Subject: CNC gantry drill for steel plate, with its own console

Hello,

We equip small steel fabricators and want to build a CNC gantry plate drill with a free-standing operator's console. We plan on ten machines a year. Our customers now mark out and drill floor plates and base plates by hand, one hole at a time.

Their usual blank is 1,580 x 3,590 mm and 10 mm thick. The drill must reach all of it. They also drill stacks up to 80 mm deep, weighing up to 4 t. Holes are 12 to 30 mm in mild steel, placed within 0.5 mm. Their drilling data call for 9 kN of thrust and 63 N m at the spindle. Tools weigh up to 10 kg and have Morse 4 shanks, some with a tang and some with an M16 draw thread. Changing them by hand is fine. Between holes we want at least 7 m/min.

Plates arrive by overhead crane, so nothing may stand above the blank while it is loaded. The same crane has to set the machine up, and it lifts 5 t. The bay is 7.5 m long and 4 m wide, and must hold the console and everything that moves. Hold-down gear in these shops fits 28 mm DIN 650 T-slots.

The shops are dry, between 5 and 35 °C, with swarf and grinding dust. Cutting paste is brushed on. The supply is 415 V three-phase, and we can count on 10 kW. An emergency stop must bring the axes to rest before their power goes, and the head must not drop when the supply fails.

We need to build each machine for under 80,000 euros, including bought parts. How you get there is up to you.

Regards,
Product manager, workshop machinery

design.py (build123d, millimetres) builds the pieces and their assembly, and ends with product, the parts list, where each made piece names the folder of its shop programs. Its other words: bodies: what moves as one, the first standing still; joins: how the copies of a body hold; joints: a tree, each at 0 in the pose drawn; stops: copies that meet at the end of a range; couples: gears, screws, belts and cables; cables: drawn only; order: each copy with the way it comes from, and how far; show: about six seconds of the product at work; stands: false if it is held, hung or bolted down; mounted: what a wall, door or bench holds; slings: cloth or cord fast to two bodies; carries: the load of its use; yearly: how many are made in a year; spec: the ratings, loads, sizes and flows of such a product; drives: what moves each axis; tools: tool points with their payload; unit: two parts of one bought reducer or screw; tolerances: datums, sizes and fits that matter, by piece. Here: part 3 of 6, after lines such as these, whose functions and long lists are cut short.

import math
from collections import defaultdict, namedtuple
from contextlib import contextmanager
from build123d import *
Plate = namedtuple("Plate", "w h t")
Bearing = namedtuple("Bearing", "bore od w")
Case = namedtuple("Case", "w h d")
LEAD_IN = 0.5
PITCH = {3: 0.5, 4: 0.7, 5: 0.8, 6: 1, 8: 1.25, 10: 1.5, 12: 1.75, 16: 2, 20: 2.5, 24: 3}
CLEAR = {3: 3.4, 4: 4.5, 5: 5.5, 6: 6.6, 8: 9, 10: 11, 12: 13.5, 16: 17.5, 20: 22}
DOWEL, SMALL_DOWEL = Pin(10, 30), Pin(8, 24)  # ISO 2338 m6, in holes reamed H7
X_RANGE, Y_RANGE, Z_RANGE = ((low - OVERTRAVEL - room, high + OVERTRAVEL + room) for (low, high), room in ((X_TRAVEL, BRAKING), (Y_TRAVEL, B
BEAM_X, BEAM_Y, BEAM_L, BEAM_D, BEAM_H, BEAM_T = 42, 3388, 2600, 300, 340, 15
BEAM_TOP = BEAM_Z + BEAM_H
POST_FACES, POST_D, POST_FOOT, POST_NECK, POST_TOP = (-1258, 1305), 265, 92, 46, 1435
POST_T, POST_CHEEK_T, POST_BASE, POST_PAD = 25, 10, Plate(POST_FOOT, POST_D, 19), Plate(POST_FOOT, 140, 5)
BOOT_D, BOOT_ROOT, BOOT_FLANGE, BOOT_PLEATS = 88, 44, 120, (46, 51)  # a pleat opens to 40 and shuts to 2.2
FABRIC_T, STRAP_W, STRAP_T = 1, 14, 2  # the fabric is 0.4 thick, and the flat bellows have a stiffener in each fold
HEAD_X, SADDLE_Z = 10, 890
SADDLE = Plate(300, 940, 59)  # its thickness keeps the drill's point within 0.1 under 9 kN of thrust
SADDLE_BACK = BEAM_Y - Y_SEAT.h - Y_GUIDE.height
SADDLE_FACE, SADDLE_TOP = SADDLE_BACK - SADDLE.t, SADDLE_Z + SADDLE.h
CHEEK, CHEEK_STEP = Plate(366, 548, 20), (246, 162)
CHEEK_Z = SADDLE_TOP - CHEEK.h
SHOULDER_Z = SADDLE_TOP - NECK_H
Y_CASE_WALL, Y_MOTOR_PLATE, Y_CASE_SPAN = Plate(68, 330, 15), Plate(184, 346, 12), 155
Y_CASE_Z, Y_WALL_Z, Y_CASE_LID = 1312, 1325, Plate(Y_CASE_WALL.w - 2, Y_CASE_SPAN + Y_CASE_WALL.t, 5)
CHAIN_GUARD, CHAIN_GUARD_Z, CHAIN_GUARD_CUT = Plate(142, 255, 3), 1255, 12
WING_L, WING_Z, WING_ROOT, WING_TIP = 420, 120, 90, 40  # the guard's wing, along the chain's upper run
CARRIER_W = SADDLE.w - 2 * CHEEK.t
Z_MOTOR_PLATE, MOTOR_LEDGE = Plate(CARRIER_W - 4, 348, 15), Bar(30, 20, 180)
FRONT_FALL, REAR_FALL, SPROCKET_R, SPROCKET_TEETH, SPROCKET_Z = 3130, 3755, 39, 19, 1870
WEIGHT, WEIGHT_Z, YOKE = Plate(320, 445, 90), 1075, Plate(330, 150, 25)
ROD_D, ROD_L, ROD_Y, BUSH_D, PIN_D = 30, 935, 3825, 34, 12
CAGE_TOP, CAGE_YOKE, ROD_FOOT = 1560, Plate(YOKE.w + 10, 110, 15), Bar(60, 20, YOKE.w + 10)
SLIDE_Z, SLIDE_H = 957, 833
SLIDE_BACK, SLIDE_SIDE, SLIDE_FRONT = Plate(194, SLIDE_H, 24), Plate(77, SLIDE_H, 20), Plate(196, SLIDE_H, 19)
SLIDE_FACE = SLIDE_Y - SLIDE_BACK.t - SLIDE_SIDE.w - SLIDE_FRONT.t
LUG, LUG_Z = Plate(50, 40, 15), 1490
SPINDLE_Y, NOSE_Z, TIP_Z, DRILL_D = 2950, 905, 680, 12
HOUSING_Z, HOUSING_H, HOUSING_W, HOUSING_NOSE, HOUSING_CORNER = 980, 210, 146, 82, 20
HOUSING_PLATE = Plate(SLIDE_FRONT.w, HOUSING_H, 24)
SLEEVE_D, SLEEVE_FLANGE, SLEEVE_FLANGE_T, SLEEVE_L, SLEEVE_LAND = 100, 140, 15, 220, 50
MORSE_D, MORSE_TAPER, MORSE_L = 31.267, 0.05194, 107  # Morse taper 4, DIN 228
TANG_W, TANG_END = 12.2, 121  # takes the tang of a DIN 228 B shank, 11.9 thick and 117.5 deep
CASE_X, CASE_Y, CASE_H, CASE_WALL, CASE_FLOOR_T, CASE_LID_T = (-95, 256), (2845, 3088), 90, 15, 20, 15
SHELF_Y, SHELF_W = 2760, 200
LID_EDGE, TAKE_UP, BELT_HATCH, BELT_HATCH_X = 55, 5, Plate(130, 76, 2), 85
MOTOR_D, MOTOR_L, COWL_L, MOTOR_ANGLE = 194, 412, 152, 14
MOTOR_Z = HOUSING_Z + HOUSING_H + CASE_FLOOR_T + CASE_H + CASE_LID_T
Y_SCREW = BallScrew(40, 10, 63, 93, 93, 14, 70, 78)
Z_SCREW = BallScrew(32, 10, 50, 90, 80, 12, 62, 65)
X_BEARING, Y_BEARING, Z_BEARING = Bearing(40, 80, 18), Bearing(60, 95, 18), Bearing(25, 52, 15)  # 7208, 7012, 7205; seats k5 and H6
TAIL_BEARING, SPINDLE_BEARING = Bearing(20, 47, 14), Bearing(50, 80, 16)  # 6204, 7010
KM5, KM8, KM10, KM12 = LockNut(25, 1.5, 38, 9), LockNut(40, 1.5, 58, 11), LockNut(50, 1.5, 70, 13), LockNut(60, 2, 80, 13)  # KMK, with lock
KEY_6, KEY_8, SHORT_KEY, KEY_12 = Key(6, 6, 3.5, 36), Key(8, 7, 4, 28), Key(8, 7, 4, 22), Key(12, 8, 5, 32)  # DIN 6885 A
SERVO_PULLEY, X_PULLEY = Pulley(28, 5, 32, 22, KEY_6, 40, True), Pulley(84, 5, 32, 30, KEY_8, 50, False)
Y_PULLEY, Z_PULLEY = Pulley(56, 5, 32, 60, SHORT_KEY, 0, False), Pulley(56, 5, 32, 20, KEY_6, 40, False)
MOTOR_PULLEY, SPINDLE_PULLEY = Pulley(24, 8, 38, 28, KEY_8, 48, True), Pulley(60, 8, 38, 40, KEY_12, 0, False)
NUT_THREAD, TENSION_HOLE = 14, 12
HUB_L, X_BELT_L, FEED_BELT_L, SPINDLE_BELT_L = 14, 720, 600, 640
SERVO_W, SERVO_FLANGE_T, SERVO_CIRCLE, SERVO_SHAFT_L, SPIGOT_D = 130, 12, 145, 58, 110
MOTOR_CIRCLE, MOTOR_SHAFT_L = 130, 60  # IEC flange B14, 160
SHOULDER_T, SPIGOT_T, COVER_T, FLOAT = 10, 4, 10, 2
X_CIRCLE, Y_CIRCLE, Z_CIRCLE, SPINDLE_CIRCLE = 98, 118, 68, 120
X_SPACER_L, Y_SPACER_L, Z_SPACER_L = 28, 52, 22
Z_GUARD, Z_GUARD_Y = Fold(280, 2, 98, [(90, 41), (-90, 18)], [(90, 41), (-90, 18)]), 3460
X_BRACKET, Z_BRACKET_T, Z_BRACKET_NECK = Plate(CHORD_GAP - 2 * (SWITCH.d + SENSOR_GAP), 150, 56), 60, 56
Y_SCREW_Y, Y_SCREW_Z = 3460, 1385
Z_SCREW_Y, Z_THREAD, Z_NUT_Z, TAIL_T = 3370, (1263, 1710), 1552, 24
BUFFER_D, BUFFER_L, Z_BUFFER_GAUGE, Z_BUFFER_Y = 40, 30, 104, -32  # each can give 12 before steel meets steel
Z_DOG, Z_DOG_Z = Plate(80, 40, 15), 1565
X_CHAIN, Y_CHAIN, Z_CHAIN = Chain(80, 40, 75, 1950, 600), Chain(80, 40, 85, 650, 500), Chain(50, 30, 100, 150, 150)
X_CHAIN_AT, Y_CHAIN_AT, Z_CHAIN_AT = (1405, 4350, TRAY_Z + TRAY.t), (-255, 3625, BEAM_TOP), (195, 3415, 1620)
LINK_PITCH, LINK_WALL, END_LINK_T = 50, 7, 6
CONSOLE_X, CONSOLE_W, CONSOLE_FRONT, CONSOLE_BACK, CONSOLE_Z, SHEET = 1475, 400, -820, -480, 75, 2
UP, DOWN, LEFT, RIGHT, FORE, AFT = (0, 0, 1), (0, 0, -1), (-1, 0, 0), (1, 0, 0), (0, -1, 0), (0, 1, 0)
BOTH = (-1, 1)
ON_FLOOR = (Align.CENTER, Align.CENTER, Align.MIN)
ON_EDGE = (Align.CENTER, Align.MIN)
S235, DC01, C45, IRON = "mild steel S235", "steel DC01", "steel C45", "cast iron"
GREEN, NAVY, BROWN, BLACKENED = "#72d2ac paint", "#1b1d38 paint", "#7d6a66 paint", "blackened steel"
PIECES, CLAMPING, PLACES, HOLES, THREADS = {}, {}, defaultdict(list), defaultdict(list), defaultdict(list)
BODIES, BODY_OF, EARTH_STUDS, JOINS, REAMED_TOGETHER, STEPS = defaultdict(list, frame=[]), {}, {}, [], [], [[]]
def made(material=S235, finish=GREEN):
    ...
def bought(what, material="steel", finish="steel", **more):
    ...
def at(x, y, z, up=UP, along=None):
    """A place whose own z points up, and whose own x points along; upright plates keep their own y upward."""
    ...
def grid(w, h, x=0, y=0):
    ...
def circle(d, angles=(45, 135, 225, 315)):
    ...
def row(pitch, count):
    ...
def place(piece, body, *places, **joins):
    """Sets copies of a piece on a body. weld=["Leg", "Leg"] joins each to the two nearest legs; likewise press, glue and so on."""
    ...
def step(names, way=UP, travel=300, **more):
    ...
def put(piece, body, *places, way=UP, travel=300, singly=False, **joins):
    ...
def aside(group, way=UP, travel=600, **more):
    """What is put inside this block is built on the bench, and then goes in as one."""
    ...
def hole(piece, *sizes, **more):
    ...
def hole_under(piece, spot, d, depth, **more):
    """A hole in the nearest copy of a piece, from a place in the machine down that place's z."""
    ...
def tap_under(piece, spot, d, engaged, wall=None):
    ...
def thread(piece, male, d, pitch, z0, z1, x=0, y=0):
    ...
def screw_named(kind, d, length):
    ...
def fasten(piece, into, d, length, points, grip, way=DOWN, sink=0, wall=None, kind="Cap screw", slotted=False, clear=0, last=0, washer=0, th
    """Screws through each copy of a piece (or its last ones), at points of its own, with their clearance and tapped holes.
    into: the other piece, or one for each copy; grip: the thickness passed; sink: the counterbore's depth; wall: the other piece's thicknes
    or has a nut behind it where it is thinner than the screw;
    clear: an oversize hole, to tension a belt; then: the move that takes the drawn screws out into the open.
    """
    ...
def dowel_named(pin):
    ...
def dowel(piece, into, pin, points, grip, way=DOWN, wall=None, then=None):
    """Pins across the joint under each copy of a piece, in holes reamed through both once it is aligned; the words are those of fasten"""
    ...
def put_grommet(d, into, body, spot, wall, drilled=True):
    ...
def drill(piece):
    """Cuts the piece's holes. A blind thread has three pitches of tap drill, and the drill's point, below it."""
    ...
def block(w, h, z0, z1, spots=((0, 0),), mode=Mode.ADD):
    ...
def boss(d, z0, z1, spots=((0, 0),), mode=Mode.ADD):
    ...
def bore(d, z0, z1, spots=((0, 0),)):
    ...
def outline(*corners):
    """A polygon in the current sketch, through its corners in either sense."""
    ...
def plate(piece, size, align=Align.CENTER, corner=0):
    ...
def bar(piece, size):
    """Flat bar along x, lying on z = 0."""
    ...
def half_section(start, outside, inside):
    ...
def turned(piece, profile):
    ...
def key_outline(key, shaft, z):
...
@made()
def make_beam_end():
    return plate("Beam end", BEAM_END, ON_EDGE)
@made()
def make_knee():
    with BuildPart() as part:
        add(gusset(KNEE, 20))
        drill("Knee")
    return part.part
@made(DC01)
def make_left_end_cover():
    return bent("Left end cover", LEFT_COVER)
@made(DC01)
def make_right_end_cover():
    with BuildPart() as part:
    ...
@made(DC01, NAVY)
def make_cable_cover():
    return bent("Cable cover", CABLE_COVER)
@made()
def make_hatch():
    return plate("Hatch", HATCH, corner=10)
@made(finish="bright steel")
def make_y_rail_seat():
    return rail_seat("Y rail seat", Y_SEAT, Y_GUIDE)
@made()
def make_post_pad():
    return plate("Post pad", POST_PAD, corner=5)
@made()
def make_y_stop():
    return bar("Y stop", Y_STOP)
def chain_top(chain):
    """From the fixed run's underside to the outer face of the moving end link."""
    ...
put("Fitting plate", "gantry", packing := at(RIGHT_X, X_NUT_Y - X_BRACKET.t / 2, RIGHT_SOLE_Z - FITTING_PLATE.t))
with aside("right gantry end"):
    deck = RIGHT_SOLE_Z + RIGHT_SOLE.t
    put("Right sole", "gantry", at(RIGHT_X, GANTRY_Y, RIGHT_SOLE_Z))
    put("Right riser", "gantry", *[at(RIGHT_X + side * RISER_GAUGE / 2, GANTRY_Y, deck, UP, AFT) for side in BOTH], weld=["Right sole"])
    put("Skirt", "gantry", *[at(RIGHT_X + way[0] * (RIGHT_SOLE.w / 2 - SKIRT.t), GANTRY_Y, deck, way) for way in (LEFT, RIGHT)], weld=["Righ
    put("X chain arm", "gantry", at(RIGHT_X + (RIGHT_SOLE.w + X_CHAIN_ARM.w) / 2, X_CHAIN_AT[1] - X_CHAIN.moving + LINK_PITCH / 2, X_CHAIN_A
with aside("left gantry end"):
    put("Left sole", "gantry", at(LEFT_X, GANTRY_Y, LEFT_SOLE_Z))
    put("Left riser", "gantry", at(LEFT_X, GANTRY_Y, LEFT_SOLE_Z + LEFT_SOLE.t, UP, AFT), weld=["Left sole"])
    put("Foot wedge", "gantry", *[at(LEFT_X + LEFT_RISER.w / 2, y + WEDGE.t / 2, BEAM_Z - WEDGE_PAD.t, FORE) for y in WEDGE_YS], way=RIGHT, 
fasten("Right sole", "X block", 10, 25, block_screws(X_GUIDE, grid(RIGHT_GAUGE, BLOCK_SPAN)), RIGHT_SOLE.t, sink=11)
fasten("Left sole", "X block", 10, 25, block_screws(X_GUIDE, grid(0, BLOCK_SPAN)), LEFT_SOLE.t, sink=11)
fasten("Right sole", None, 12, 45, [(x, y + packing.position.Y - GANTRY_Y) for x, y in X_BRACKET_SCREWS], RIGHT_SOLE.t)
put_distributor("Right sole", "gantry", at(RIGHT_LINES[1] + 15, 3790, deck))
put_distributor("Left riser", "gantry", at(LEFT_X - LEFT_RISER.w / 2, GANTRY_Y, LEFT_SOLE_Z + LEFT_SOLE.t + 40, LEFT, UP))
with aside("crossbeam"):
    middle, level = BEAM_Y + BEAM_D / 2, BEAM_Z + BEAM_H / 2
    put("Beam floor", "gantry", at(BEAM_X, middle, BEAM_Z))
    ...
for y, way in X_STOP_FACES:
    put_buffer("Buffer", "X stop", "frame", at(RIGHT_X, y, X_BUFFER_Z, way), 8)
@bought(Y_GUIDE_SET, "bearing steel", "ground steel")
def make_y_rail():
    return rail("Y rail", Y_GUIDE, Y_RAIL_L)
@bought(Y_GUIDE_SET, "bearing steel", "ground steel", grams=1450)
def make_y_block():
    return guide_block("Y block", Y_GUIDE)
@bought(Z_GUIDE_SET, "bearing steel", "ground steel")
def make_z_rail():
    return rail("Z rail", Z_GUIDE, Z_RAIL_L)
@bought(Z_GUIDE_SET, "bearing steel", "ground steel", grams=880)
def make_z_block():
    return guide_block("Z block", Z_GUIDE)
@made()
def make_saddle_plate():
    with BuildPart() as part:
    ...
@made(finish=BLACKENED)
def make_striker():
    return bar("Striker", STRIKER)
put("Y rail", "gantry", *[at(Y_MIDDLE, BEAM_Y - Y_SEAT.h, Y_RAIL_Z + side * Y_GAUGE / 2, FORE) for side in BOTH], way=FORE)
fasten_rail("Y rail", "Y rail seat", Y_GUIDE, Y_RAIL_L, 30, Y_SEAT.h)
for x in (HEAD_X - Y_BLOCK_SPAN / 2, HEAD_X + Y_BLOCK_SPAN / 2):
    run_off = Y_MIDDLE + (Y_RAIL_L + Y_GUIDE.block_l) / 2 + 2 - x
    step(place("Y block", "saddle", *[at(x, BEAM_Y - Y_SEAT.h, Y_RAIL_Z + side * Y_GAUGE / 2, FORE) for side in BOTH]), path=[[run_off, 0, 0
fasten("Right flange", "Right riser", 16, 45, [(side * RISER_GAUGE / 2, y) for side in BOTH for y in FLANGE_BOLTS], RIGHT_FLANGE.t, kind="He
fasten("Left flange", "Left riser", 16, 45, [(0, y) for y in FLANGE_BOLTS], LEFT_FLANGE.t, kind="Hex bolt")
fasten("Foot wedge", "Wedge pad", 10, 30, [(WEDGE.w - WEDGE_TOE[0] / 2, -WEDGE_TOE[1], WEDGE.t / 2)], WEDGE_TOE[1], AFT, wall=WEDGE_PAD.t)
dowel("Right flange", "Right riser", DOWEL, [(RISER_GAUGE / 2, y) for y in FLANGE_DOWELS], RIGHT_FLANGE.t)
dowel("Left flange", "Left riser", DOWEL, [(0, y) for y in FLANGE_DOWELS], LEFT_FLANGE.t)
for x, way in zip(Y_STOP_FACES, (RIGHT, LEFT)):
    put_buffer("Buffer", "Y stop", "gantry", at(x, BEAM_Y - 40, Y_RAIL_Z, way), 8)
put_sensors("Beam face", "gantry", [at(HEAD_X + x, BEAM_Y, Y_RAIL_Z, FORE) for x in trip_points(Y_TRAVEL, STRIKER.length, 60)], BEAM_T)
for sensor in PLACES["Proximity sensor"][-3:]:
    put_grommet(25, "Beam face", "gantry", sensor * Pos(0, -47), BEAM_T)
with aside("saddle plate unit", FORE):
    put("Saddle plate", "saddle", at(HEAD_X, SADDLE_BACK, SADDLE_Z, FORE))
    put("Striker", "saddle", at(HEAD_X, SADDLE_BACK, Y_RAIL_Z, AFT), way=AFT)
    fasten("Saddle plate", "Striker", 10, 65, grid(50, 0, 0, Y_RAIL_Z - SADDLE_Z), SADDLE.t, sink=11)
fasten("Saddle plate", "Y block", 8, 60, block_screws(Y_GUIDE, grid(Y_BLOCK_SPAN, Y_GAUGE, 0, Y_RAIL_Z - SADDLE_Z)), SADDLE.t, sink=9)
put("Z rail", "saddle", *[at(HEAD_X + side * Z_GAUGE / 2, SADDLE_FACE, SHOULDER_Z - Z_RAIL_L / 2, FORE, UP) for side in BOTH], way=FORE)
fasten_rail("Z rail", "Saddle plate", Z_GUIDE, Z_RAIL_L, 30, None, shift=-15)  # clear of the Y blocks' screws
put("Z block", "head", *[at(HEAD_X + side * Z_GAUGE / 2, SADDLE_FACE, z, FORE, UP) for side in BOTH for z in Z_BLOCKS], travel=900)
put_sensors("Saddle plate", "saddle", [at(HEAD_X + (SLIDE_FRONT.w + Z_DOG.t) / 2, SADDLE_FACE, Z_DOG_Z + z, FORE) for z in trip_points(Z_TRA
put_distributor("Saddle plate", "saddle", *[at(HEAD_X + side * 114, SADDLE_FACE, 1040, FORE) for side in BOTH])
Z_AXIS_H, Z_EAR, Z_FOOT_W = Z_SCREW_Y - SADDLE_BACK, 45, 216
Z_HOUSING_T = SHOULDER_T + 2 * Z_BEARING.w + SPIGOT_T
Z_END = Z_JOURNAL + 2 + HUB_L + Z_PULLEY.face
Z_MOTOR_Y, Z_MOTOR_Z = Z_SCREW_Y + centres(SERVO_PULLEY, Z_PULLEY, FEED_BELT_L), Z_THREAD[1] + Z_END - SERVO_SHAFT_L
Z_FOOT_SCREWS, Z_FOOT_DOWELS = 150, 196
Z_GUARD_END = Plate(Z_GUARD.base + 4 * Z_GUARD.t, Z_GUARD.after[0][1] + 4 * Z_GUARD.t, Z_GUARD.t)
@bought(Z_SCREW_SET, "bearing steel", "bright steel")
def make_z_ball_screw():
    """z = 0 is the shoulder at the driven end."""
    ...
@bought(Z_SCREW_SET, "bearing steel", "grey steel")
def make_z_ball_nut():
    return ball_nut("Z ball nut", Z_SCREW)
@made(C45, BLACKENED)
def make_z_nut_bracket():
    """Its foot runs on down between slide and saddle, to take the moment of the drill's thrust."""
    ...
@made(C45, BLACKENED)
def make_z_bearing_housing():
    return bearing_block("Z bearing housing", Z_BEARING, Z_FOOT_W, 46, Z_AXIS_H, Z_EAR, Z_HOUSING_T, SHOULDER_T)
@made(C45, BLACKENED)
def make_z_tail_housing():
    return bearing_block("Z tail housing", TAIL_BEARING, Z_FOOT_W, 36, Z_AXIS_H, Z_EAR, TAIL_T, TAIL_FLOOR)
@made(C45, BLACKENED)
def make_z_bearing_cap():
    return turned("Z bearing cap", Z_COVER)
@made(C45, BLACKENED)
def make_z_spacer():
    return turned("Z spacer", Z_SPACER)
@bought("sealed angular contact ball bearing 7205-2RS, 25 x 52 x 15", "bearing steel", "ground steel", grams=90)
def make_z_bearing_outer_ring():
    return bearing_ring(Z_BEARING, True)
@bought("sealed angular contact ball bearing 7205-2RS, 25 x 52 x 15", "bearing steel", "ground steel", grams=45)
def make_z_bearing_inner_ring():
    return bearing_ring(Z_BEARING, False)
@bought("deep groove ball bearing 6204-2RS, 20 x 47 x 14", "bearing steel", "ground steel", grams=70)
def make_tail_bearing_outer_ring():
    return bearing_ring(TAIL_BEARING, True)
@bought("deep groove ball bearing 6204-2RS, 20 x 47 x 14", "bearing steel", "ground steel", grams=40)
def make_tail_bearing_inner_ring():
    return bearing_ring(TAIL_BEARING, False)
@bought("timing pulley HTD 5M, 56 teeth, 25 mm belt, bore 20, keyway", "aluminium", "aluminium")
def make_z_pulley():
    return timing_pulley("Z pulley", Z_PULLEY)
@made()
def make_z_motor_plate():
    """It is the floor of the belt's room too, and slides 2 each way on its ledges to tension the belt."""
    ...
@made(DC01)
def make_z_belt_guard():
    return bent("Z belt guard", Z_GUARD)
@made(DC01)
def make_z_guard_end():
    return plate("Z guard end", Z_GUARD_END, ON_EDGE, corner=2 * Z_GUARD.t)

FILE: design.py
with aside("Z screw unit", AFT):
    top, tail = (at(HEAD_X, Z_SCREW_Y, z) for z in Z_THREAD[::-1])
    tail_top = Z_NUT_Z - Z_BRACKET_T + Z_RANGE[0] - BUFFER_L
    put("Z nut bracket", "head", at(HEAD_X, Z_SCREW_Y, Z_NUT_Z - Z_BRACKET_T))
    step(place("Z ball screw", "Z screw", top) + place("Z ball nut", "head", at(HEAD_X, Z_SCREW_Y, Z_NUT_Z)))
    fasten("Z ball nut", "Z nut bracket", 8, 25, nut_holes(Z_SCREW), Z_SCREW.flange_t, kind="Hex bolt")
    put("Z bearing housing", "saddle", top * Pos(0, 0, -SHOULDER_T))
    put_bearings("Z bearing", "saddle", "Z screw", [top, top * Pos(0, 0, Z_BEARING.w)])
    put("Z spacer", "Z screw", top * Pos(0, 0, 2 * Z_BEARING.w))
    put("Z bearing cap", "saddle", top * Pos(0, 0, Z_HOUSING_T - SHOULDER_T))
    fasten("Z bearing cap", "Z bearing housing", 8, 22, circle(Z_CIRCLE), COVER_T)
    put("Lock nut 25", "Z screw", top * Pos(0, 0, 2 * Z_BEARING.w + Z_SPACER_L))
    put_key("Small key", "Z screw", top * Pos(0, 0, Z_END - 22), Z_PULLEY)
    put_pulley("Z pulley", "Z screw", top * Pos(0, 0, Z_END - Z_PULLEY.face), Z_PULLEY)
    put_bearings("Tail bearing", "saddle", "Z screw", [tail * Rot(180, 0, 0)])
    JOINS.append(["Tail bearing inner ring-1", "Z ball screw-1", "press"])
    put("Z tail housing", "saddle", at(HEAD_X, Z_SCREW_Y, tail_top - TAIL_T), way=DOWN)
    for x, y in grid(Z_BUFFER_GAUGE, 0, HEAD_X, Z_SCREW_Y + Z_BUFFER_Y):
        put_buffer("Buffer", "Z tail housing", "saddle", at(x, y, tail_top), 8)
        put_buffer("Buffer", "Z bearing housing", "saddle", at(x, y, Z_THREAD[1] - SHOULDER_T, DOWN), 8)
for piece, thickness in (("Z bearing housing", Z_HOUSING_T), ("Z tail housing", TAIL_T)):
    fasten(piece, "Saddle plate", 12, 65, [(x, Z_EAR - Z_AXIS_H, thickness / 2) for x in row(Z_FOOT_SCREWS, 2)], Z_EAR, FORE)
    dowel(piece, "Saddle plate", SMALL_DOWEL, [(x, Z_EAR - Z_AXIS_H, thickness / 2) for x in row(Z_FOOT_DOWELS, 2)], Z_EAR, FORE)
fasten("Saddle plate", "Z bearing housing", 12, 60, grid(44, 0, 0, Z_THREAD[1] - SHOULDER_T + Z_HOUSING_T / 2 - SADDLE_Z), SADDLE.t, sink=13)


# ---------------------------------------------------------------- carrier and Y drive: the screw stands still and its nut turns

CHEEK_X = [HEAD_X - SADDLE.w / 2, HEAD_X + SADDLE.w / 2 - CHEEK.t]
CHEEK_HOLE, CABLE_HOLE, CABLE_HOLE_AT = 100, 40, (3635, 1505)
POST_Z = BEAM_TOP + POST_PAD.t + POST_BASE.t
POST_X = [x - side * POST_T / 2 for x, side in zip(POST_FACES, BOTH)]
POST_Y, POST_WALL = COVER_Y - SHEET + POST_D / 2, Plate(POST_D - 2 * POST_CHEEK_T, POST_TOP - POST_Z, POST_T)
POST_SCREWS, POST_DOWELS = grid(38, 104, 13), grid(0, 112, 13)  # from the pad's middle, inward
Y_HOUSING_T = SHOULDER_T + 2 * Y_BEARING.w + SPIGOT_T
Y_MOTOR_X, Y_MOTOR_Z = CHEEK_X[0] - Y_CASE_WALL.w - Y_MOTOR_PLATE.t, Y_SCREW_Z + centres(SERVO_PULLEY, Y_PULLEY, FEED_BELT_L)
Y_HOUSING = -6, [(CHEEK_HOLE - 0.06, 0), (Y_CIRCLE + 22, Y_HOUSING_T)], [(shoulder(Y_BEARING), SHOULDER_T), (Y_BEARING.od, Y_HOUSING_T)]
Y_COLLAR = Y_BEARING.bore + 10
Y_COVER, Y_SPACER = cover_profile(Y_BEARING, Y_CIRCLE, Y_COLLAR), spacer_profile(Y_BEARING, Y_COLLAR, Y_SPACER_L)
NUT_SEAT = Y_SCREW.nut_l - Y_SCREW.flange_t + 1  # the nut's ground body is centred in the quill's head
QUILL_HEAD, QUILL_THREAD = NUT_SEAT + 5, 20  # the thread runs 6 under the pulley, so that the lock nut preloads the bearings
QUILL_SHOULDER = QUILL_HEAD + 24
QUILL_PULLEY = QUILL_SHOULDER + 2 * Y_BEARING.w + Y_SPACER_L
QUILL_L = QUILL_PULLEY + Y_PULLEY.face + KM12.w + 1
QUILL = 0, [(Y_SCREW.flange_d + 2, QUILL_HEAD), (Y_COLLAR, QUILL_SHOULDER), (Y_BEARING.bore, QUILL_L)], [(Y_SCREW.nut_d, NUT_SEAT), (Y_SCREW.d + 3, QUILL_L)]
QUILL_KEY = QUILL_PULLEY + SHORT_KEY.length / 2 + 0.5
Y_PLATE_SLOTS = [(side * Y_CASE_SPAN / 2, z) for side in BOTH for z in (-240, -100, 55)]
LEDGE_GAUGE = CARRIER_W - MOTOR_LEDGE.w
Y_SCREW_ENDS = [x + side * (POST_T / 2 + 2 * KM5.w + 2) for x, side in zip(POST_X, BOTH)]
CARRIER_BACK, Y_CHAIN_ARM, Z_CHAIN_FOOT = Plate(CARRIER_W, 180, 10), Plate(90, 90, 6), Plate(70, 60, 8)
CAGE_Y, CAGE_Z, CAGE_SETBACK = SADDLE_BACK + CHEEK.w, SADDLE_TOP - ROD_L, 25
CAGE_SIDE = Plate(YOKE.h + REAR_FALL - WEIGHT.t / 2 + 5 - CAGE_Y, CAGE_TOP - CAGE_Z, 10)
CAGE_BACK = Plate(CAGE_YOKE.w + 2 * CAGE_SIDE.t, CAGE_SIDE.h - CAGE_YOKE.h, 3)
Y_SCREW_SET = "ball screw and nut 40 x 10, thread 2510 long, ends machined, 52.9 kN"


def cheek(piece):
    step_y, step_z = CHEEK_STEP  # the drag chain passes under the step
    with BuildPart() as part:
        with BuildSketch() as blank:
            outline((0, 0), (step_y, 0), (step_y, step_z), (CHEEK.w, step_z), (CHEEK.w, CHEEK.h), (0, CHEEK.h))
            fillet([v for v in blank.vertices() if math.isclose(v.X, step_y) and v.Y > 1], 10)
            with Locations((Y_SCREW_Y - SADDLE_BACK, Y_SCREW_Z - CHEEK_Z)):
                Circle(CHEEK_HOLE / 2, mode=Mode.SUBTRACT)
            with Locations((CABLE_HOLE_AT[0] - SADDLE_BACK, CABLE_HOLE_AT[1] - CHEEK_Z)):
                Circle(CABLE_HOLE / 2, mode=Mode.SUBTRACT)
        extrude(amount=CHEEK.t)
        drill(piece)
    return part.part


@made()
def make_left_cheek():
    return cheek("Left cheek")


@made()
def make_right_cheek():
    return cheek("Right cheek")


@made()
def make_carrier_back():
    return plate("Carrier back", CARRIER_BACK, ON_EDGE)


@made()
def make_motor_ledge():
    return bar("Motor ledge", MOTOR_LEDGE)


@made()
def make_cage_yoke():
    return plate("Cage yoke", CAGE_YOKE, ON_EDGE)

@made()
def make_cage_side():
    """Reaches down behind the beam, to hold the lower ends of the counterweight's rods."""
    with BuildPart() as part:
        with BuildSketch() as blank:
            outline((CAGE_SETBACK, 0), (CAGE_SIDE.w, 0), (CAGE_SIDE.w, CAGE_BACK.h), (2 * CAGE_SETBACK, CAGE_SIDE.h), (0, CAGE_SIDE.h), (0, CAGE_BACK.h), (CAGE_SETBACK, CAGE_BACK.h))
            fillet(blank.vertices().sort_by_distance((CAGE_SETBACK, CAGE_BACK.h))[0], 10)
        extrude(amount=CAGE_SIDE.t)
        drill("Cage side")
    return part.part


@made()
def make_y_case_wall():
    return plate("Y case wall", Y_CASE_WALL, ON_EDGE)


@made()
def make_y_case_lid():
    return plate("Y case lid", Y_CASE_LID)


@made()
def make_y_chain_arm():
    return plate("Y chain arm", Y_CHAIN_ARM)


@made(finish=NAVY)
def make_chain_guard():
    """Hangs under the Y servo, and keeps the drag chain and the servo's cables off the screw's bellows."""
    w, h = CHAIN_GUARD.w, CHAIN_GUARD.h
    wing = (w, WING_Z), (w + WING_L, WING_Z), (w + WING_L, WING_Z + WING_TIP), (w, WING_Z + WING_ROOT)
    with BuildPart() as part:
        with BuildSketch() as blank:
            outline((0, 0), (w, 0), *wing, (w - CHAIN_GUARD_CUT, h), (0, h))
            fillet(blank.vertices(), 5)
        extrude(amount=CHAIN_GUARD.t)
        drill("Chain guard")
    return part.part


@made()
def make_z_chain_foot():
    return plate("Z chain foot", Z_CHAIN_FOOT)


@made()
def make_y_motor_plate():
    with BuildPart() as part:
        add(motor_plate("Y motor plate", Y_MOTOR_PLATE, Y_MOTOR_Z - Y_CASE_Z, Y_PLATE_SLOTS))
        bore(KM12.od + 6, 0, Y_MOTOR_PLATE.t, [(0, Y_SCREW_Z - Y_MOTOR_Z)])
    return part.part


@made(C45, BLACKENED)
def make_y_bearing_housing():
    return turned("Y bearing housing", Y_HOUSING)


@made(C45, BLACKENED)
def make_y_bearing_cap():
    return turned("Y bearing cap", Y_COVER)


@made(C45, BLACKENED)
def make_y_spacer():
    return turned("Y spacer", Y_SPACER)


@made(C45, BLACKENED)
def make_nut_quill():
    with BuildPart() as part:
        revolve(half_section(*QUILL), Axis.Z)
        extrude(key_outline(SHORT_KEY, Y_PULLEY.bore, QUILL_KEY), amount=SHORT_KEY.h, mode=Mode.SUBTRACT)
        drill("Nut quill")
    return part.part


@bought("sealed angular contact ball bearing 7012-2RS, 60 x 95 x 18", "bearing steel", "ground steel", grams=260)
def make_y_bearing_outer_ring():
    return bearing_ring(Y_BEARING, True)


@bought("sealed angular contact ball bearing 7012-2RS, 60 x 95 x 18", "bearing steel", "ground steel", grams=150)
def make_y_bearing_inner_ring():
    return bearing_ring(Y_BEARING, False)


@bought("timing pulley HTD 5M, 56 teeth, 25 mm belt, bore 60, keyway")
def make_y_pulley():
    return timing_pulley("Y pulley", Y_PULLEY)


@bought(Y_SCREW_SET, "bearing steel", "bright steel")
def make_y_ball_screw():
    """Its z is the machine's x. The left shoulder seats on its post; the right nuts stretch it."""
    with BuildPart() as part:
        revolve(half_section(Y_SCREW_ENDS[0], [(KM5.d, POST_X[0] + POST_T / 2), (Y_SCREW.d, POST_X[1] - POST_T / 2 - 3), (KM5.d, Y_SCREW_ENDS[1])], []), Axis.Z)
        for z in POST_X:  # flats for the set screws
            block(KM5.d, 4, z - 6, z + 6, [(0, KM5.d / 2)], Mode.SUBTRACT)
    return part.part


@bought(Y_SCREW_SET, "bearing steel", "grey steel")
def make_y_ball_nut():
    return ball_nut("Y ball nut", Y_SCREW)


@bought("grease nipple M6, DIN 71412 A, straight", finish="zinc steel")
def make_grease_nipple():
    with BuildPart() as part:
        boss(6, -5.5, 0)
        extrude(hexagon(7, 0), amount=3)
        boss(4.5, 3, 7)
        boss(6.5, 7, 10.5)
        chamfer(part.edges().sort_by(Axis.Z)[-1], 1.5)
    return part.part


@made()
def make_screw_post():
    return plate("Screw post", POST_WALL, ON_EDGE)


@made()
def make_post_cheek():
    with BuildPart() as part:
        with BuildSketch() as blank:
            outline((0, 0), (POST_FOOT, 0), (POST_NECK, POST_WALL.h), (0, POST_WALL.h))
            fillet(blank.vertices().sort_by_distance((POST_NECK, POST_WALL.h))[0], 6)
        extrude(amount=POST_CHEEK_T)
    return part.part


@made()
def make_post_base():
    return plate("Post base", POST_BASE)


thread("Nut quill", True, KM12.d, KM12.pitch, QUILL_L - QUILL_THREAD, QUILL_L)
for z, side in zip(Y_SCREW_ENDS, BOTH):
    thread("Y ball screw", True, KM5.d, KM5.pitch, z, z - side * 26)
hole("Screw post", (Y_SCREW_Y - POST_Y, Y_SCREW_Z - POST_Z, POST_T), DOWN, KM5.d, POST_T, reamed=True)

with aside("carrier", AFT):
    seat = at(CHEEK_X[0] + CHEEK.t, Y_SCREW_Y, Y_SCREW_Z, RIGHT)
    quill = seat * Pos(0, 0, SHOULDER_T + 2 * Y_BEARING.w + QUILL_SHOULDER) * Rot(0, 180, 90)
    put("Left cheek", "saddle", at(CHEEK_X[0], SADDLE_BACK, CHEEK_Z, RIGHT))
    put("Carrier back", "saddle", at(HEAD_X, SADDLE_BACK + CHEEK.w, SHOULDER_Z - CARRIER_BACK.h, FORE), way=AFT, weld=["Left cheek"])
    put("Right cheek", "saddle", at(CHEEK_X[1], SADDLE_BACK, CHEEK_Z, RIGHT), way=RIGHT, weld=["Carrier back"])
    put("Y case wall", "saddle", *[at(CHEEK_X[0] - Y_CASE_WALL.w / 2, Y_SCREW_Y + (side * Y_CASE_SPAN + Y_CASE_WALL.t) / 2, Y_WALL_Z, FORE) for side in BOTH], way=LEFT, weld=["Left cheek"])
    put("Motor ledge", "saddle", at(HEAD_X - LEDGE_GAUGE / 2, Z_MOTOR_Y, Z_MOTOR_Z - MOTOR_LEDGE.h, UP, AFT), weld=["Left cheek"])
    put("Motor ledge", "saddle", at(HEAD_X + LEDGE_GAUGE / 2, Z_MOTOR_Y, Z_MOTOR_Z - MOTOR_LEDGE.h, UP, AFT), weld=["Right cheek"])
    put("Cage yoke", "saddle", at(HEAD_X, CAGE_Y, CAGE_TOP - CAGE_YOKE.h, AFT), way=AFT, weld=["Left cheek", "Right cheek"])
    put("Cage side", "saddle", *[at(HEAD_X + x, CAGE_Y, CAGE_Z, RIGHT) for x in (-CAGE_BACK.w / 2, CAGE_YOKE.w / 2)], way=AFT, weld=["Cage yoke"])
    put("Y chain arm", "saddle", at(HEAD_X + (SADDLE.w + Y_CHAIN_ARM.w) / 2, Y_CHAIN_AT[1], Y_CHAIN_AT[2] + chain_top(Y_CHAIN)), way=RIGHT, weld=["Right cheek"])
    put("Z chain foot", "saddle", at(HEAD_X + (SADDLE.w + Z_CHAIN_FOOT.w) / 2, Z_CHAIN_AT[1], Z_CHAIN_AT[2] - Z_CHAIN.fixed + LINK_PITCH / 2, AFT), way=RIGHT, weld=["Right cheek"])
    with aside("nut cartridge", path=[[96, 0, 0], [0, -300, 0]]):
        put("Y bearing housing", "saddle", seat)
        put_bearings("Y bearing", "saddle", "Y nut", [seat * Pos(0, 0, SHOULDER_T + k * Y_BEARING.w) for k in range(2)])
        put("Y bearing cap", "saddle", seat * Pos(0, 0, Y_HOUSING_T), way=RIGHT)
        fasten("Y bearing cap", "Y bearing housing", 8, 22, circle(Y_CIRCLE, (0, 90, 180, 270)), COVER_T)
        put("Nut quill", "Y nut", quill, way=RIGHT)
    fasten("Left cheek", "Y bearing housing", 8, 35, [(Y_SCREW_Y - SADDLE_BACK + y, Y_SCREW_Z - CHEEK_Z + z, 0) for y, z in circle(Y_CIRCLE + 4)], CHEEK.t, UP)
    put("Y spacer", "Y nut", quill * Pos(0, 0, QUILL_PULLEY - Y_SPACER_L), way=LEFT)
    put_key("Short key", "Y nut", quill * Pos(0, 0, QUILL_KEY), Y_PULLEY)
    put_pulley("Y pulley", "Y nut", quill * Pos(0, 0, QUILL_PULLEY), Y_PULLEY)
    put("Lock nut 60", "Y nut", quill * Pos(0, 0, QUILL_PULLEY + Y_PULLEY.face), way=LEFT)
    for piece, way in (("Left cheek", LEFT), ("Right cheek", RIGHT)):
        put_grommet(CABLE_HOLE, piece, "saddle", at(HEAD_X + way[0] * SADDLE.w / 2, *CABLE_HOLE_AT, way), CHEEK.t, drilled=False)
for piece, side in (("Left cheek", -1), ("Right cheek", 1)):
    edge, middle = side * (SADDLE.w - CHEEK.t) / 2, SADDLE.h - CHEEK.h / 2
    fasten("Saddle plate", piece, 10, 65, [(edge, middle + z) for z in row(150, 4)], SADDLE.t, sink=11)
    dowel("Saddle plate", piece, DOWEL, [(edge, middle)], SADDLE.t)

y_nut = quill * Rot(180, 0, 0)
step(place("Y ball screw", "gantry", at(0, Y_SCREW_Y, Y_SCREW_Z, RIGHT)) + place("Y ball nut", "Y nut", y_nut), RIGHT, 1600)
fasten("Y ball nut", "Nut quill", 8, 25, nut_holes(Y_SCREW), Y_SCREW.flange_t)
nipple = y_nut * Pos(0, (Y_SCREW.d + Y_SCREW.flats) / 4 + 1, Y_SCREW.flange_t)  # the turning nut is greased through the right cheek, behind the bellows
thread("Grease nipple", True, 6, PITCH[6], 0, -5.5)
tap_under("Y ball nut", nipple, 6, 5.5)
put("Grease nipple", "Y nut", nipple, way=RIGHT, travel=20)
with aside("Y motor unit", LEFT, 1200):
    put("Y motor plate", "saddle", at(Y_MOTOR_X, Y_SCREW_Y, Y_MOTOR_Z, RIGHT))
    put_servo("Servo", "Y motor plate", "saddle", "Y rotor", at(Y_MOTOR_X, Y_SCREW_Y, Y_MOTOR_Z, RIGHT), Y_MOTOR_PLATE.t)
    put("Feed belt", "saddle", at(Y_MOTOR_X + SERVO_SHAFT_L - SERVO_PULLEY.face, Y_SCREW_Y, Y_MOTOR_Z, RIGHT, DOWN), way=RIGHT, travel=60)
fasten("Y motor plate", "Y case wall", 8, 30, [(*p, 0) for p in Y_PLATE_SLOTS], Y_MOTOR_PLATE.t, UP, slotted=True, washer=WASHER_T)
put("Y case lid", "saddle", at(CHEEK_X[0] - Y_CASE_WALL.w / 2, Y_SCREW_Y, Y_WALL_Z + Y_CASE_WALL.h), travel=60)  # with both lids off, the belt is guided and felt from above and below
put("Y case lid", "saddle", at(CHEEK_X[0] - Y_CASE_WALL.w / 2, Y_SCREW_Y, Y_WALL_Z, DOWN), way=FORE, travel=400)
fasten("Y case lid", "Y case wall", 5, 12, grid(0, Y_CASE_SPAN), Y_CASE_LID.t, then=(0, -400, 0))
put("Chain guard", "saddle", at(Y_MOTOR_X + Y_MOTOR_PLATE.t, Y_SCREW_Y + Y_MOTOR_PLATE.w / 2, CHAIN_GUARD_Z, AFT), way=AFT)
fasten("Chain guard", "Y motor plate", 5, 12, [(Y_MOTOR_PLATE.t / 2, z) for z in (110, 195)], CHAIN_GUARD.t)

with aside("Z motor unit"):
    put("Z motor plate", "saddle", at(HEAD_X, Z_MOTOR_Y, Z_MOTOR_Z))
    put_servo("Brake servo", "Z motor plate", "saddle", "Z rotor", at(HEAD_X, Z_MOTOR_Y, Z_MOTOR_Z, UP, AFT), Z_MOTOR_PLATE.t)
fasten("Z motor plate", "Motor ledge", 8, 35, grid(LEDGE_GAUGE, 120), Z_MOTOR_PLATE.t, wall=MOTOR_LEDGE.h, clear=TENSION_HOLE, washer=WASHER_T)
put("Feed belt", "saddle", at(HEAD_X, Z_MOTOR_Y, Z_MOTOR_Z + SERVO_SHAFT_L - SERVO_PULLEY.face, UP, FORE), travel=60)
with aside("Z guard", travel=100):
    deck = Z_MOTOR_Z + Z_MOTOR_PLATE.t
    put("Z belt guard", "saddle", at(HEAD_X - Z_GUARD.base / 2, Z_GUARD_Y, deck + Z_GUARD_END.h, DOWN, AFT))
    for way in (FORE, AFT):
        put("Z guard end", "saddle", at(HEAD_X, Z_GUARD_Y + way[1] * Z_GUARD.length / 2, deck, way), way=way, weld=["Z belt guard"])
fasten("Z belt guard", "Z motor plate", 5, 12, [(*p, Z_GUARD_END.h - Z_GUARD.t) for p in grid(250, Z_GUARD_END.w + 22, 0, Z_GUARD.base / 2)], Z_GUARD.t, UP, wall=Z_MOTOR_PLATE.t)

BOOT_LENGTHS = (Y_MOTOR_X - POST_X[0] - POST_T / 2, POST_X[1] - POST_T / 2 - HEAD_X - SADDLE.w / 2)
SLINGS = []


def screw_bellows(length, pleats):
    """Along z, with its wide flange on z = 0."""
    folds = [((BOOT_ROOT if k % 2 else BOOT_D) / 2, FABRIC_T + (length - FABRIC_T) * k / (2 * pleats)) for k in range(2 * pleats + 1)]
    with BuildPart() as part:
        with BuildSketch(Plane.XZ):
            outline((BOOT_FLANGE / 2, 0), (BOOT_FLANGE / 2, FABRIC_T), *folds, *[(r - FABRIC_T, z) for r, z in folds[:0:-1]], (BOOT_D / 2 - FABRIC_T, FABRIC_T), (BOOT_D / 2 - FABRIC_T, 0))
        revolve(axis=Axis.Z)
    return part.part


@bought("round bellows 88 / 42 for a ball screw, coated fabric, left, 1850 open, 100 shut", "fabric", "#16162a fabric")
def make_left_screw_bellows():
    return screw_bellows(BOOT_LENGTHS[0], BOOT_PLEATS[0])


@bought("round bellows 88 / 42 for a ball screw, coated fabric, right, 2050 open, 112 shut", "fabric", "#16162a fabric")
def make_right_screw_bellows():
    return screw_bellows(BOOT_LENGTHS[1], BOOT_PLEATS[1])

def put_bellows(piece, body, other, spot, ends, **how):
    """Its end folds and straps hold by self-adhesive hook-and-loop tape, and peel off for service; listed as glue"""
    names = [place(part, body, spot)[0] for part in (piece, piece.replace("bellows", "straps")) if part in PIECES]
    step(names, **how)
    JOINS.extend([name, end, "glue"] for name in names for end in ends)
    SLINGS.extend([name, body, other] for name in names)


put_bellows("Left screw bellows", "saddle", "gantry", at(Y_MOTOR_X, Y_SCREW_Y, Y_SCREW_Z, LEFT), ["Y motor plate-1", "Screw post-1"], way=LEFT, travel=1200)
put_bellows("Right screw bellows", "saddle", "gantry", at(HEAD_X + SADDLE.w / 2, Y_SCREW_Y, Y_SCREW_Z, RIGHT), ["Right cheek-1", "Screw post-2"], way=RIGHT, travel=1300)
for x, face, way, pad in zip(POST_X, POST_FACES, (LEFT, RIGHT), POST_PADS):
    with aside(f"screw post {'left' if way == LEFT else 'right'}", way, 200):
        base = at(pad.position.X, POST_Y, POST_Z - POST_BASE.t) if way == LEFT else at(pad.position.X, POST_Y, POST_Z, DOWN, LEFT)
        put("Post base", "gantry", base)
        put("Screw post", "gantry", at(x - POST_T / 2, POST_Y, POST_Z, RIGHT), weld=["Post base"])
        put("Post cheek", "gantry", *[at(face, POST_Y + y - way[0] * POST_CHEEK_T / 2, POST_Z, FORE if way == LEFT else AFT) for y in row(POST_D - POST_CHEEK_T, 2)], weld=["Post base", "Screw post"])
    for k in range(2):
        put("Lock nut 25", "gantry", at(face + way[0] * k * KM5.w, Y_SCREW_Y, Y_SCREW_Z, way), way=way, travel=100)
    hole_under("Screw post", at(x, Y_SCREW_Y, POST_TOP), 10, POST_TOP - Y_SCREW_Z - 10, tapped=True)
    put(screw_named("Set screw", 10, 30), "gantry", at(x, Y_SCREW_Y, Y_SCREW_Z + KM5.d / 2 - 2 + 30), travel=60)
    heads, pins = ([pad * Pos(u, v, POST_PAD.t + POST_BASE.t) for u, v in spots] for spots in (POST_SCREWS, POST_DOWELS))
    put(screw_named("Cap screw", 10, 35), "gantry", *heads, travel=40)
    put(dowel_named(SMALL_DOWEL), "gantry", *[pin * Pos(0, 0, -POST_BASE.t - SMALL_DOWEL.length / 2) for pin in pins], travel=40, press=["Post base"])
    for piece, below, thickness in (("Post base", 0, POST_BASE.t), ("Post pad", POST_BASE.t, POST_PAD.t), ("Beam roof", POST_BASE.t + POST_PAD.t, BEAM_T)):
        if piece != "Post base" or way == LEFT:  # the right base is the left one turned over
            for head in heads:
                hole_under(piece, head * Pos(0, 0, -below), 10 if piece == "Beam roof" else CLEAR[10], thickness, tapped=piece == "Beam roof")
            for pin in pins:
                hole_under(piece, pin * Pos(0, 0, -below), SMALL_DOWEL.d, thickness, reamed=True)
REAMED_TOGETHER += [["Post base", "Post pad"], ["Post base", "Beam roof"], ["Post pad", "Beam roof"]]


# ---------------------------------------------------------------- slide and spindle

SLEEVE_Z = HOUSING_Z - SLEEVE_FLANGE_T
FRONT_SEAT, REAR_SEAT = SPIGOT_T + 3 * SPINDLE_BEARING.w, SLEEVE_L - SPIGOT_T - 2 * SPINDLE_BEARING.w
SLEEVE = (0, [(SLEEVE_FLANGE, SLEEVE_FLANGE_T), (SLEEVE_D - 0.04, SLEEVE_L)],
          [(SPINDLE_BEARING.od, FRONT_SEAT), (shoulder(SPINDLE_BEARING), REAR_SEAT - 1), (SPINDLE_BEARING.od, SLEEVE_L)])  # the rear pair floats
COLLAR_D, PILOT_D, DRAW_HOLE = 58, 25, 17
SEAL = Bearing(45, 62, 8)  # DIN 3760
JOURNAL = SLEEVE_Z + SPIGOT_T - NOSE_Z  # along the spindle, from its nose
JOURNAL_END = JOURNAL + SLEEVE_L - 2 * SPIGOT_T
PULLEY_SEAT = MOTOR_Z - MOTOR_SHAFT_L - NOSE_Z
TOP_THREAD = NUT_THREAD + 12  # for the pulley's lock nut and the ejector cap
SPINDLE_L = PULLEY_SEAT + SPINDLE_PULLEY.face + TOP_THREAD - 2
SEAT_END = JOURNAL_END - 2  # the thread runs on under the last bearing, so that the nut preloads it
SPINDLE = (0, [(44, 25, COLLAR_D), (COLLAR_D, JOURNAL), (SPINDLE_BEARING.bore, JOURNAL_END + NUT_THREAD), (SEAL.bore, PULLEY_SEAT), (SPINDLE_PULLEY.bore, SPINDLE_L)],
           [(MORSE_D, MORSE_L, MORSE_D - MORSE_TAPER * MORSE_L), (PILOT_D, MORSE_L + 1), (PILOT_D, MORSE_L + 2.45, DRAW_HOLE), (DRAW_HOLE, SPINDLE_L)])
SPINDLE_KEY = PULLEY_SEAT + KEY_12.length / 2 + 2
NOSE_CAP = cover_profile(SPINDLE_BEARING, SPINDLE_CIRCLE, COLLAR_D)
SPINDLE_SPACER = spacer_profile(SPINDLE_BEARING, COLLAR_D, REAR_SEAT - FRONT_SEAT)
SHANK_L, CHUCK_L, DRAWBOLT_L, DRAW_COLLAR_T = 102.5, 60, 330, 8
TANG_ANGLE = math.degrees(math.asin(TANG_W / PILOT_D))
TANG_SLOT = circle(PILOT_D, [end + a for end in (0, 180) for a in row(TANG_ANGLE / 2, 5)])
CAP_THREAD, CAP_ROOF = 15, TOP_THREAD - 2 - KM8.w + DRAW_COLLAR_T + 1
EJECTOR_CAP = 0, [(54, CAP_ROOF + 8)], [(KM8.d - KM8.pitch, CAP_ROOF), (21, CAP_ROOF + 8)]
TOP_CIRCLE, TOP_CAP_DEPTH = 100, HOUSING_Z + HOUSING_H + CASE_FLOOR_T - SLEEVE_Z - SLEEVE_L + 2.5  # its spigot is centred in the sleeve's mouth
TOP_CAP = -TOP_CAP_DEPTH, [(SPINDLE_BEARING.od - 0.1, 0), (TOP_CIRCLE + 14, COVER_T)], [(KM10.od + 3, -4), (SEAL.od, SEAL.w - 2), (SEAL.bore + 1, COVER_T)]
SLIDE_GAUGE = SLIDE_FRONT.w - SLIDE_SIDE.t
SLIDE_SCREWS = [(x, SLIDE_H / 2 + z) for x in row(SLIDE_GAUGE, 2) for z in row(155, 6)]
HOUSING_BACK, HOUSING_CORE = SLIDE_FACE - HOUSING_PLATE.t - SPINDLE_Y, 110
HOUSING_BOLTS = [(side * (HOUSING_PLATE.w / 2 - 14), z) for side in BOTH for z in row(80, 3)]
CASE_Z = HOUSING_Z + HOUSING_H + CASE_FLOOR_T
CASE_W, CASE_D = CASE_X[1] - CASE_X[0], CASE_Y[1] - CASE_Y[0]
BELT_WAY = (math.cos(math.radians(MOTOR_ANGLE)), math.sin(math.radians(MOTOR_ANGLE)), 0)
MOTOR_AT = [centres(MOTOR_PULLEY, SPINDLE_PULLEY, SPINDLE_BELT_L) * v for v in BELT_WAY[:2]]  # from the spindle
CASE_MIDDLE = (sum(CASE_X) / 2 - HEAD_X, sum(CASE_Y) / 2 - SPINDLE_Y)
WALL_GAUGE, LID_W = CASE_D - CASE_WALL - 12, CASE_X[1] - HEAD_X - LID_EDGE
LID_SCREWS = grid(LID_W - 44, WALL_GAUGE, LID_EDGE + LID_W / 2, CASE_MIDDLE[1])
PULLEY_COVER, TENSION_LUG = Plate(CASE_W - LID_W - TAKE_UP, CASE_D, 3), Plate(40, 28, 12)
PULLEY_COVER_AT = (CASE_X[0] - HEAD_X + PULLEY_COVER.w / 2, CASE_MIDDLE[1])
Z_CHAIN_ARM = Plate(122, 60, 6)
LAMP_BASE, LAMP_AT, LAMP_D, NECK_D = Case(110, 70, 150), (96, -95, -306), 80, 14
MOTOR = "IEC induction motor B14, 4 kW, 1440 rpm, 400 V, 8.5 A, inverter duty, with thermistor"
LAMP = "machine lamp 24 V 10 W, gooseneck, on its supply box"


@made()
def make_slide_back():
    return plate("Slide back", SLIDE_BACK, ON_EDGE)


@made()
def make_slide_front():
    return plate("Slide front", SLIDE_FRONT, ON_EDGE)


@made()
def make_slide_side():
    return plate("Slide side", SLIDE_SIDE)


@made()
def make_slide_rib():
    return plate("Slide rib", Plate(SLIDE_GAUGE - SLIDE_SIDE.t, SLIDE_SIDE.w - 2, 10))


@made()
def make_chain_lug():
    return plate("Chain lug", LUG)


@made()
def make_z_dog():
    return plate("Z dog", Z_DOG)


@made()
def make_z_chain_arm():
    return plate("Z chain arm", Z_CHAIN_ARM)


@made()
def make_housing_plate():
    return plate("Housing plate", HOUSING_PLATE)


def housing_outline(stock=0):
    """In plan, round the spindle; the mould parts on x = 0."""
    rise, half, back = math.tan(math.radians(1.5)), HOUSING_W / 2, HOUSING_BACK + stock
    with BuildSketch() as plan:
        right = [(half - HOUSING_CORNER, (half - HOUSING_CORNER) * rise - HOUSING_NOSE), (half, HOUSING_CORNER - HOUSING_NOSE), (half, back)]
        outline((0, -HOUSING_NOSE), *right, (0, back + half * rise * bool(stock)), *[(-x, y) for x, y in right[::-1]])
        fillet([v for v in plan.vertices() if abs(v.X) > 1 and v.Y < 0], 10)
    return plan.sketch


def housing_window(beyond):
    """Cored through behind the bore, to keep the walls even"""
    with BuildPart() as part:
        with BuildSketch(Plane((0, HOUSING_BACK - 36, -beyond))):
            RectangleRounded(66, 32, 12)
        extrude(amount=HOUSING_H + 2 * beyond)
    return part.part


def housing_core(seat, beyond):
    """The bore: a land at each end for the sleeve, and cored relief between them"""
    with BuildPart() as part:
        with BuildSketch(Plane.XZ):
            slope = (SLEEVE_D - seat) / 2
            side = [(seat / 2, -beyond), (seat / 2, SLEEVE_LAND - slope), (HOUSING_CORE / 2, SLEEVE_LAND + (HOUSING_CORE - SLEEVE_D) / 2)]
            outline((0, -beyond), *side, *[(r, HOUSING_H - z) for r, z in side[::-1]], (0, HOUSING_H + beyond))
        revolve(axis=Axis.Z)
    return part.part


@made(IRON)
def make_spindle_housing():
    with BuildPart() as part:
        extrude(housing_outline(), amount=HOUSING_H)
        add([housing_core(SLEEVE_D, 1), housing_window(1)], mode=Mode.SUBTRACT)
        chamfer([e for e in part.edges().filter_by(GeomType.CIRCLE).group_by(Axis.Z)[0] if math.isclose(e.radius, SLEEVE_D / 2)], LEAD_IN)
        drill("Spindle housing")
    return part.part


@made(C45, BLACKENED)
def make_spindle_sleeve():
    return turned("Spindle sleeve", SLEEVE)


@made("alloy steel 42CrMo4", "ground steel")
def make_spindle():
    with BuildPart() as part:
        revolve(half_section(*SPINDLE), Axis.Z)
        extrude(key_outline(KEY_12, SPINDLE_PULLEY.bore, SPINDLE_KEY), amount=KEY_12.h, mode=Mode.SUBTRACT)
        with BuildSketch(Plane.XY.offset(MORSE_L + 1)):
            outline(*TANG_SLOT)
        extrude(amount=TANG_END - MORSE_L - 1, mode=Mode.SUBTRACT)
        drill("Spindle")
    return part.part


@made(C45, BLACKENED)
def make_spindle_spacer():
    return turned("Spindle spacer", SPINDLE_SPACER)


@made(C45)
def make_nose_cap():
    return turned("Nose cap", NOSE_CAP)


@made(C45, BLACKENED)
def make_top_cap():
    return turned("Top cap", TOP_CAP)


@bought("rotary shaft seal 45 x 62 x 8, type A, nbr", "rubber NBR", "black rubber")
def make_spindle_seal():
    with BuildPart() as part:
        boss(SEAL.od, 0, SEAL.w)
        bore(SEAL.od - 4, 0, SEAL.w - 2)
        bore(SEAL.bore, 0, SEAL.w)
    return part.part


@made(C45, BLACKENED)
def make_ejector_cap():
    """Traps the drawbolt's collar, so that undoing the bolt pushes the holder out with no load on the bearings.

    A tanged shank runs without the drawbolt, and is pushed out by screwing the cap down on one 300 long
    """
    with BuildPart() as part:
        revolve(half_section(*EJECTOR_CAP), Axis.Z)
        bore(KM8.d, 0, CAP_THREAD)
        drill("Ejector cap")
    return part.part


@bought("spindle bearing 7010 P4, angular contact, 50 x 80 x 16", "bearing steel", "ground steel", grams=160)
def make_spindle_bearing_outer_ring():
    return bearing_ring(SPINDLE_BEARING, True)


@bought("spindle bearing 7010 P4, angular contact, 50 x 80 x 16", "bearing steel", "ground steel", grams=100)
def make_spindle_bearing_inner_ring():
    return bearing_ring(SPINDLE_BEARING, False)


@bought("side-lock tool holder 12 mm, Morse taper 4 with M16 draw thread", finish="bright steel")
def make_tool_holder():
    with BuildPart() as part:
        revolve(half_section(-CHUCK_L, [(32, -30), (26, -6), (MORSE_D, 0), (MORSE_D, SHANK_L, MORSE_D - MORSE_TAPER * SHANK_L)], []), Axis.Z)
        bore(DRILL_D, -CHUCK_L, -20)
        bore(16, SHANK_L - 32, SHANK_L)
        drill("Tool holder")
    return part.part


@bought("self-ejecting milling-machine drawbolt M16 x 330, with collar and hexagon 17", finish=BLACKENED)
def make_drawbolt():
    with BuildPart() as part:
        boss(16, -DRAWBOLT_L, 0)
        boss(30, 0, DRAW_COLLAR_T)
        extrude(hexagon(17, DRAW_COLLAR_T), amount=24)
    return part.part


@bought("twist drill DIN 340, 12 x 205, HSS", "tool steel", "bright steel")
def make_twist_drill():
    length, flutes = NOSE_Z - 20 - TIP_Z, 134
    with BuildSketch() as web:
        Circle(DRILL_D / 2)
        with Locations(*grid(DRILL_D - 2, 0)):
            Circle(DRILL_D / 3, mode=Mode.SUBTRACT)
    with BuildPart() as part:
        add(Solid.extrude_linear_with_rotation(web.sketch.face().moved(Pos(0, 0, 3)), (0, 0, 3), (0, 0, flutes - 3), 540))
        Cone(0.3, DRILL_D / 2 - 0.1, 3, align=ON_FLOOR)
        boss(DRILL_D - 0.2, flutes, flutes + 3)
        boss(DRILL_D, flutes + 3, length)
    return part.part


@made()
def make_case_floor():
    (x0, x1), (y0, y1), front = (x - HEAD_X for x in CASE_X), (y - SPINDLE_Y for y in CASE_Y), SHELF_Y - SPINDLE_Y
    with BuildPart() as part:
        with BuildSketch() as blank:
            outline((x0, front), (x0 + SHELF_W, front), (x0 + SHELF_W, y0), (x1, y0), (x1, y1), (x0, y1))
            fillet([v for v in blank.vertices() if v.Y < y0 - 1 or math.isclose(v.X, x0 + SHELF_W)], 10)
            Circle(SPINDLE_BEARING.od / 2 + 1, mode=Mode.SUBTRACT)
        extrude(amount=CASE_FLOOR_T)
        drill("Case floor")
    return part.part


@made()
def make_case_wall():
    return plate("Case wall", Plate(CASE_W, CASE_H, CASE_WALL), ON_EDGE)


@made()
def make_case_front():
    """Through its window the belt is guided onto the motor's pulley, and its tension felt."""
    with BuildPart() as part:
        with BuildSketch():
            Rectangle(CASE_W, CASE_H, align=ON_EDGE)
            with Locations((BELT_HATCH_X, CASE_H / 2)):
                RectangleRounded(BELT_HATCH.w - 30, BELT_HATCH.h - 16, 10, mode=Mode.SUBTRACT)
        extrude(amount=CASE_WALL)
        drill("Case front")
    return part.part


@made(DC01)
def make_belt_hatch():
    return plate("Belt hatch", BELT_HATCH, corner=4)


@made()
def make_pulley_cover():
    with BuildPart() as part:
        with BuildSketch():
            with Locations(PULLEY_COVER_AT):
                RectangleRounded(PULLEY_COVER.w, PULLEY_COVER.h, 4)
            Circle(KM8.od / 2 + 2, mode=Mode.SUBTRACT)
        extrude(amount=PULLEY_COVER.t)
        drill("Pulley cover")
    return part.part


@made()
def make_tension_lug():
    return plate("Tension lug", TENSION_LUG)


@made()
def make_case_end():
    return plate("Case end", Plate(CASE_D - 2 * CASE_WALL - 12, CASE_H, 6), ON_EDGE)


@made()
def make_case_lid():
    with BuildPart() as part:
        with BuildSketch():
            with Locations((LID_EDGE + LID_W / 2, CASE_MIDDLE[1])):
                RectangleRounded(LID_W, CASE_D, 4)
            with Locations(*LID_SCREWS):
                SlotOverall(CLEAR[10] + 2 * TAKE_UP, CLEAR[10], mode=Mode.SUBTRACT)
            with Locations(tuple(MOTOR_AT)):
                Circle(SPIGOT_D / 2, mode=Mode.SUBTRACT)
        extrude(amount=CASE_LID_T)
        drill("Case lid")
    return part.part


@bought(MOTOR, "aluminium", "#5b8fd0 paint", grams=22000)
def make_spindle_motor_frame():
    """Flange face on z = 0, body below, terminal box toward +x."""
    body = MOTOR_L - COWL_L
    with BuildPart() as part:
        with BuildSketch(Plane.XY.offset(-45)):
            Circle(MOTOR_D / 2 - 14)
            with PolarLocations(MOTOR_D / 2 - 8, 36):
                Rectangle(16, 4)
        extrude(amount=45 - body)
        boss(160, -15, 0)
        boss(140, -45, -15)
        boss(SPIGOT_D - 0.04, 0, 3.5)
        block(40, 100, 40 - body, 150 - body, [(MOTOR_D / 2 - 5, 0)])
        bore(MOTOR_PULLEY.bore + 0.2, -body, 4)
        bore(91, 19.8 - body, -19.8)
        drill("Spindle motor frame")
    return part.part


@bought(MOTOR, "mild steel", "#15152a paint", grams=1500)
def make_spindle_motor_cowl():
    with BuildPart() as part:
        boss(MOTOR_D - 10, -MOTOR_L, COWL_L / 2 - MOTOR_L)
        fillet(part.edges().sort_by(Axis.Z)[0], 18)
        boss(MOTOR_D - 2, COWL_L / 2 - MOTOR_L, COWL_L - MOTOR_L)
        bore(MOTOR_D - 14, 12 - MOTOR_L, COWL_L - MOTOR_L)
        bore(MOTOR_D - 6, COWL_L / 2 + 2 - MOTOR_L, COWL_L - MOTOR_L)
        block(9, 100, -MOTOR_L, 12 - MOTOR_L, [(x, 0) for x in row(15, 7)], Mode.SUBTRACT)
    return part.part


@bought(MOTOR, grams=7500)
def make_spindle_motor_shaft():
    return rotor(MOTOR_L - COWL_L, MOTOR_PULLEY, MOTOR_SHAFT_L, 90)


@bought("timing pulley HTD 8M, 24 teeth, 30 mm belt, flanged, bore 28, keyway")
def make_motor_pulley():
    return timing_pulley("Motor pulley", MOTOR_PULLEY)


@bought("timing pulley HTD 8M, 60 teeth, 30 mm belt, bore 40, keyway", "cast iron", "grey steel")
def make_spindle_pulley():
    return timing_pulley("Spindle pulley", SPINDLE_PULLEY)


@bought("high-power timing belt HTD 8M, 30 wide, endless, 640 long", "rubber", "black rubber", flexible=True)
def make_spindle_belt():
    return timing_belt(MOTOR_PULLEY, SPINDLE_PULLEY, SPINDLE_BELT_L, 30)


@bought(LAMP, "aluminium", GREEN, grams=1200)
def make_lamp_base():
    with BuildPart() as part:
        block(LAMP_BASE.w, LAMP_BASE.h, 0, LAMP_BASE.d)
        fillet(part.edges().filter_by(Axis.Z), 6)
        block(LAMP_BASE.w + 40, 40, 0, 4)
        with Locations(at(0, -LAMP_BASE.h / 2, 80, FORE)):
            Cone(52, 44, 12, align=ON_FLOOR)
        drill("Lamp base")
    return part.part


@bought(LAMP, "steel", "#10302c plastic", grams=250)
def make_lamp_neck():
    x, y, z = LAMP_AT
    start = (28, -LAMP_BASE.h / 2 - 12, 80)
    with BuildPart() as part:
        with BuildLine():
            elbow = TangentArc(start, (start[0], y, start[2] + y - start[1]), tangent=FORE)
            Spline(elbow @ 1, (x, y, z + LAMP_D / 2 + 14), tangents=[DOWN, DOWN], tangent_scalars=[1.2, 0.6])
        with BuildSketch(Plane(start, z_dir=FORE)):
            Circle(NECK_D / 2)
        sweep()
    return part.part


@bought(LAMP, "aluminium", GREEN, grams=200)
def make_lamp_shade():
    with BuildPart() as part:
        with Locations(LAMP_AT):
            Sphere(LAMP_D / 2)
            Cylinder(12, LAMP_D / 2 + 14, align=ON_FLOOR)
            Sphere(LAMP_D / 2 - 2, mode=Mode.SUBTRACT)
        split(bisect_by=Plane(LAMP_AT, z_dir=(-0.3, 0.8, -0.5)).offset(20), keep=Keep.BOTTOM)
    return part.part


for way in (FORE, AFT):  # for the pin spanner that holds it while the drawbolt is turned
    hole("Spindle", (0, -way[1] * COLLAR_D / 2, 38), way, 8, 6, blind=True)
    hole("Ejector cap", (0, -way[1] * EJECTOR_CAP[1][0][0] / 2, CAP_ROOF + 2), way, 6, 4, blind=True)
thread("Spindle", True, KM10.d, KM10.pitch, SEAT_END, JOURNAL_END + NUT_THREAD)
thread("Spindle", True, KM8.d, KM8.pitch, SPINDLE_L - TOP_THREAD, SPINDLE_L)
thread("Ejector cap", False, KM8.d, KM8.pitch, 0, CAP_THREAD)
thread("Drawbolt", True, 16, PITCH[16], 45 - DRAWBOLT_L, -DRAWBOLT_L)
thread("Tool holder", False, 16, PITCH[16], SHANK_L, SHANK_L - 32)
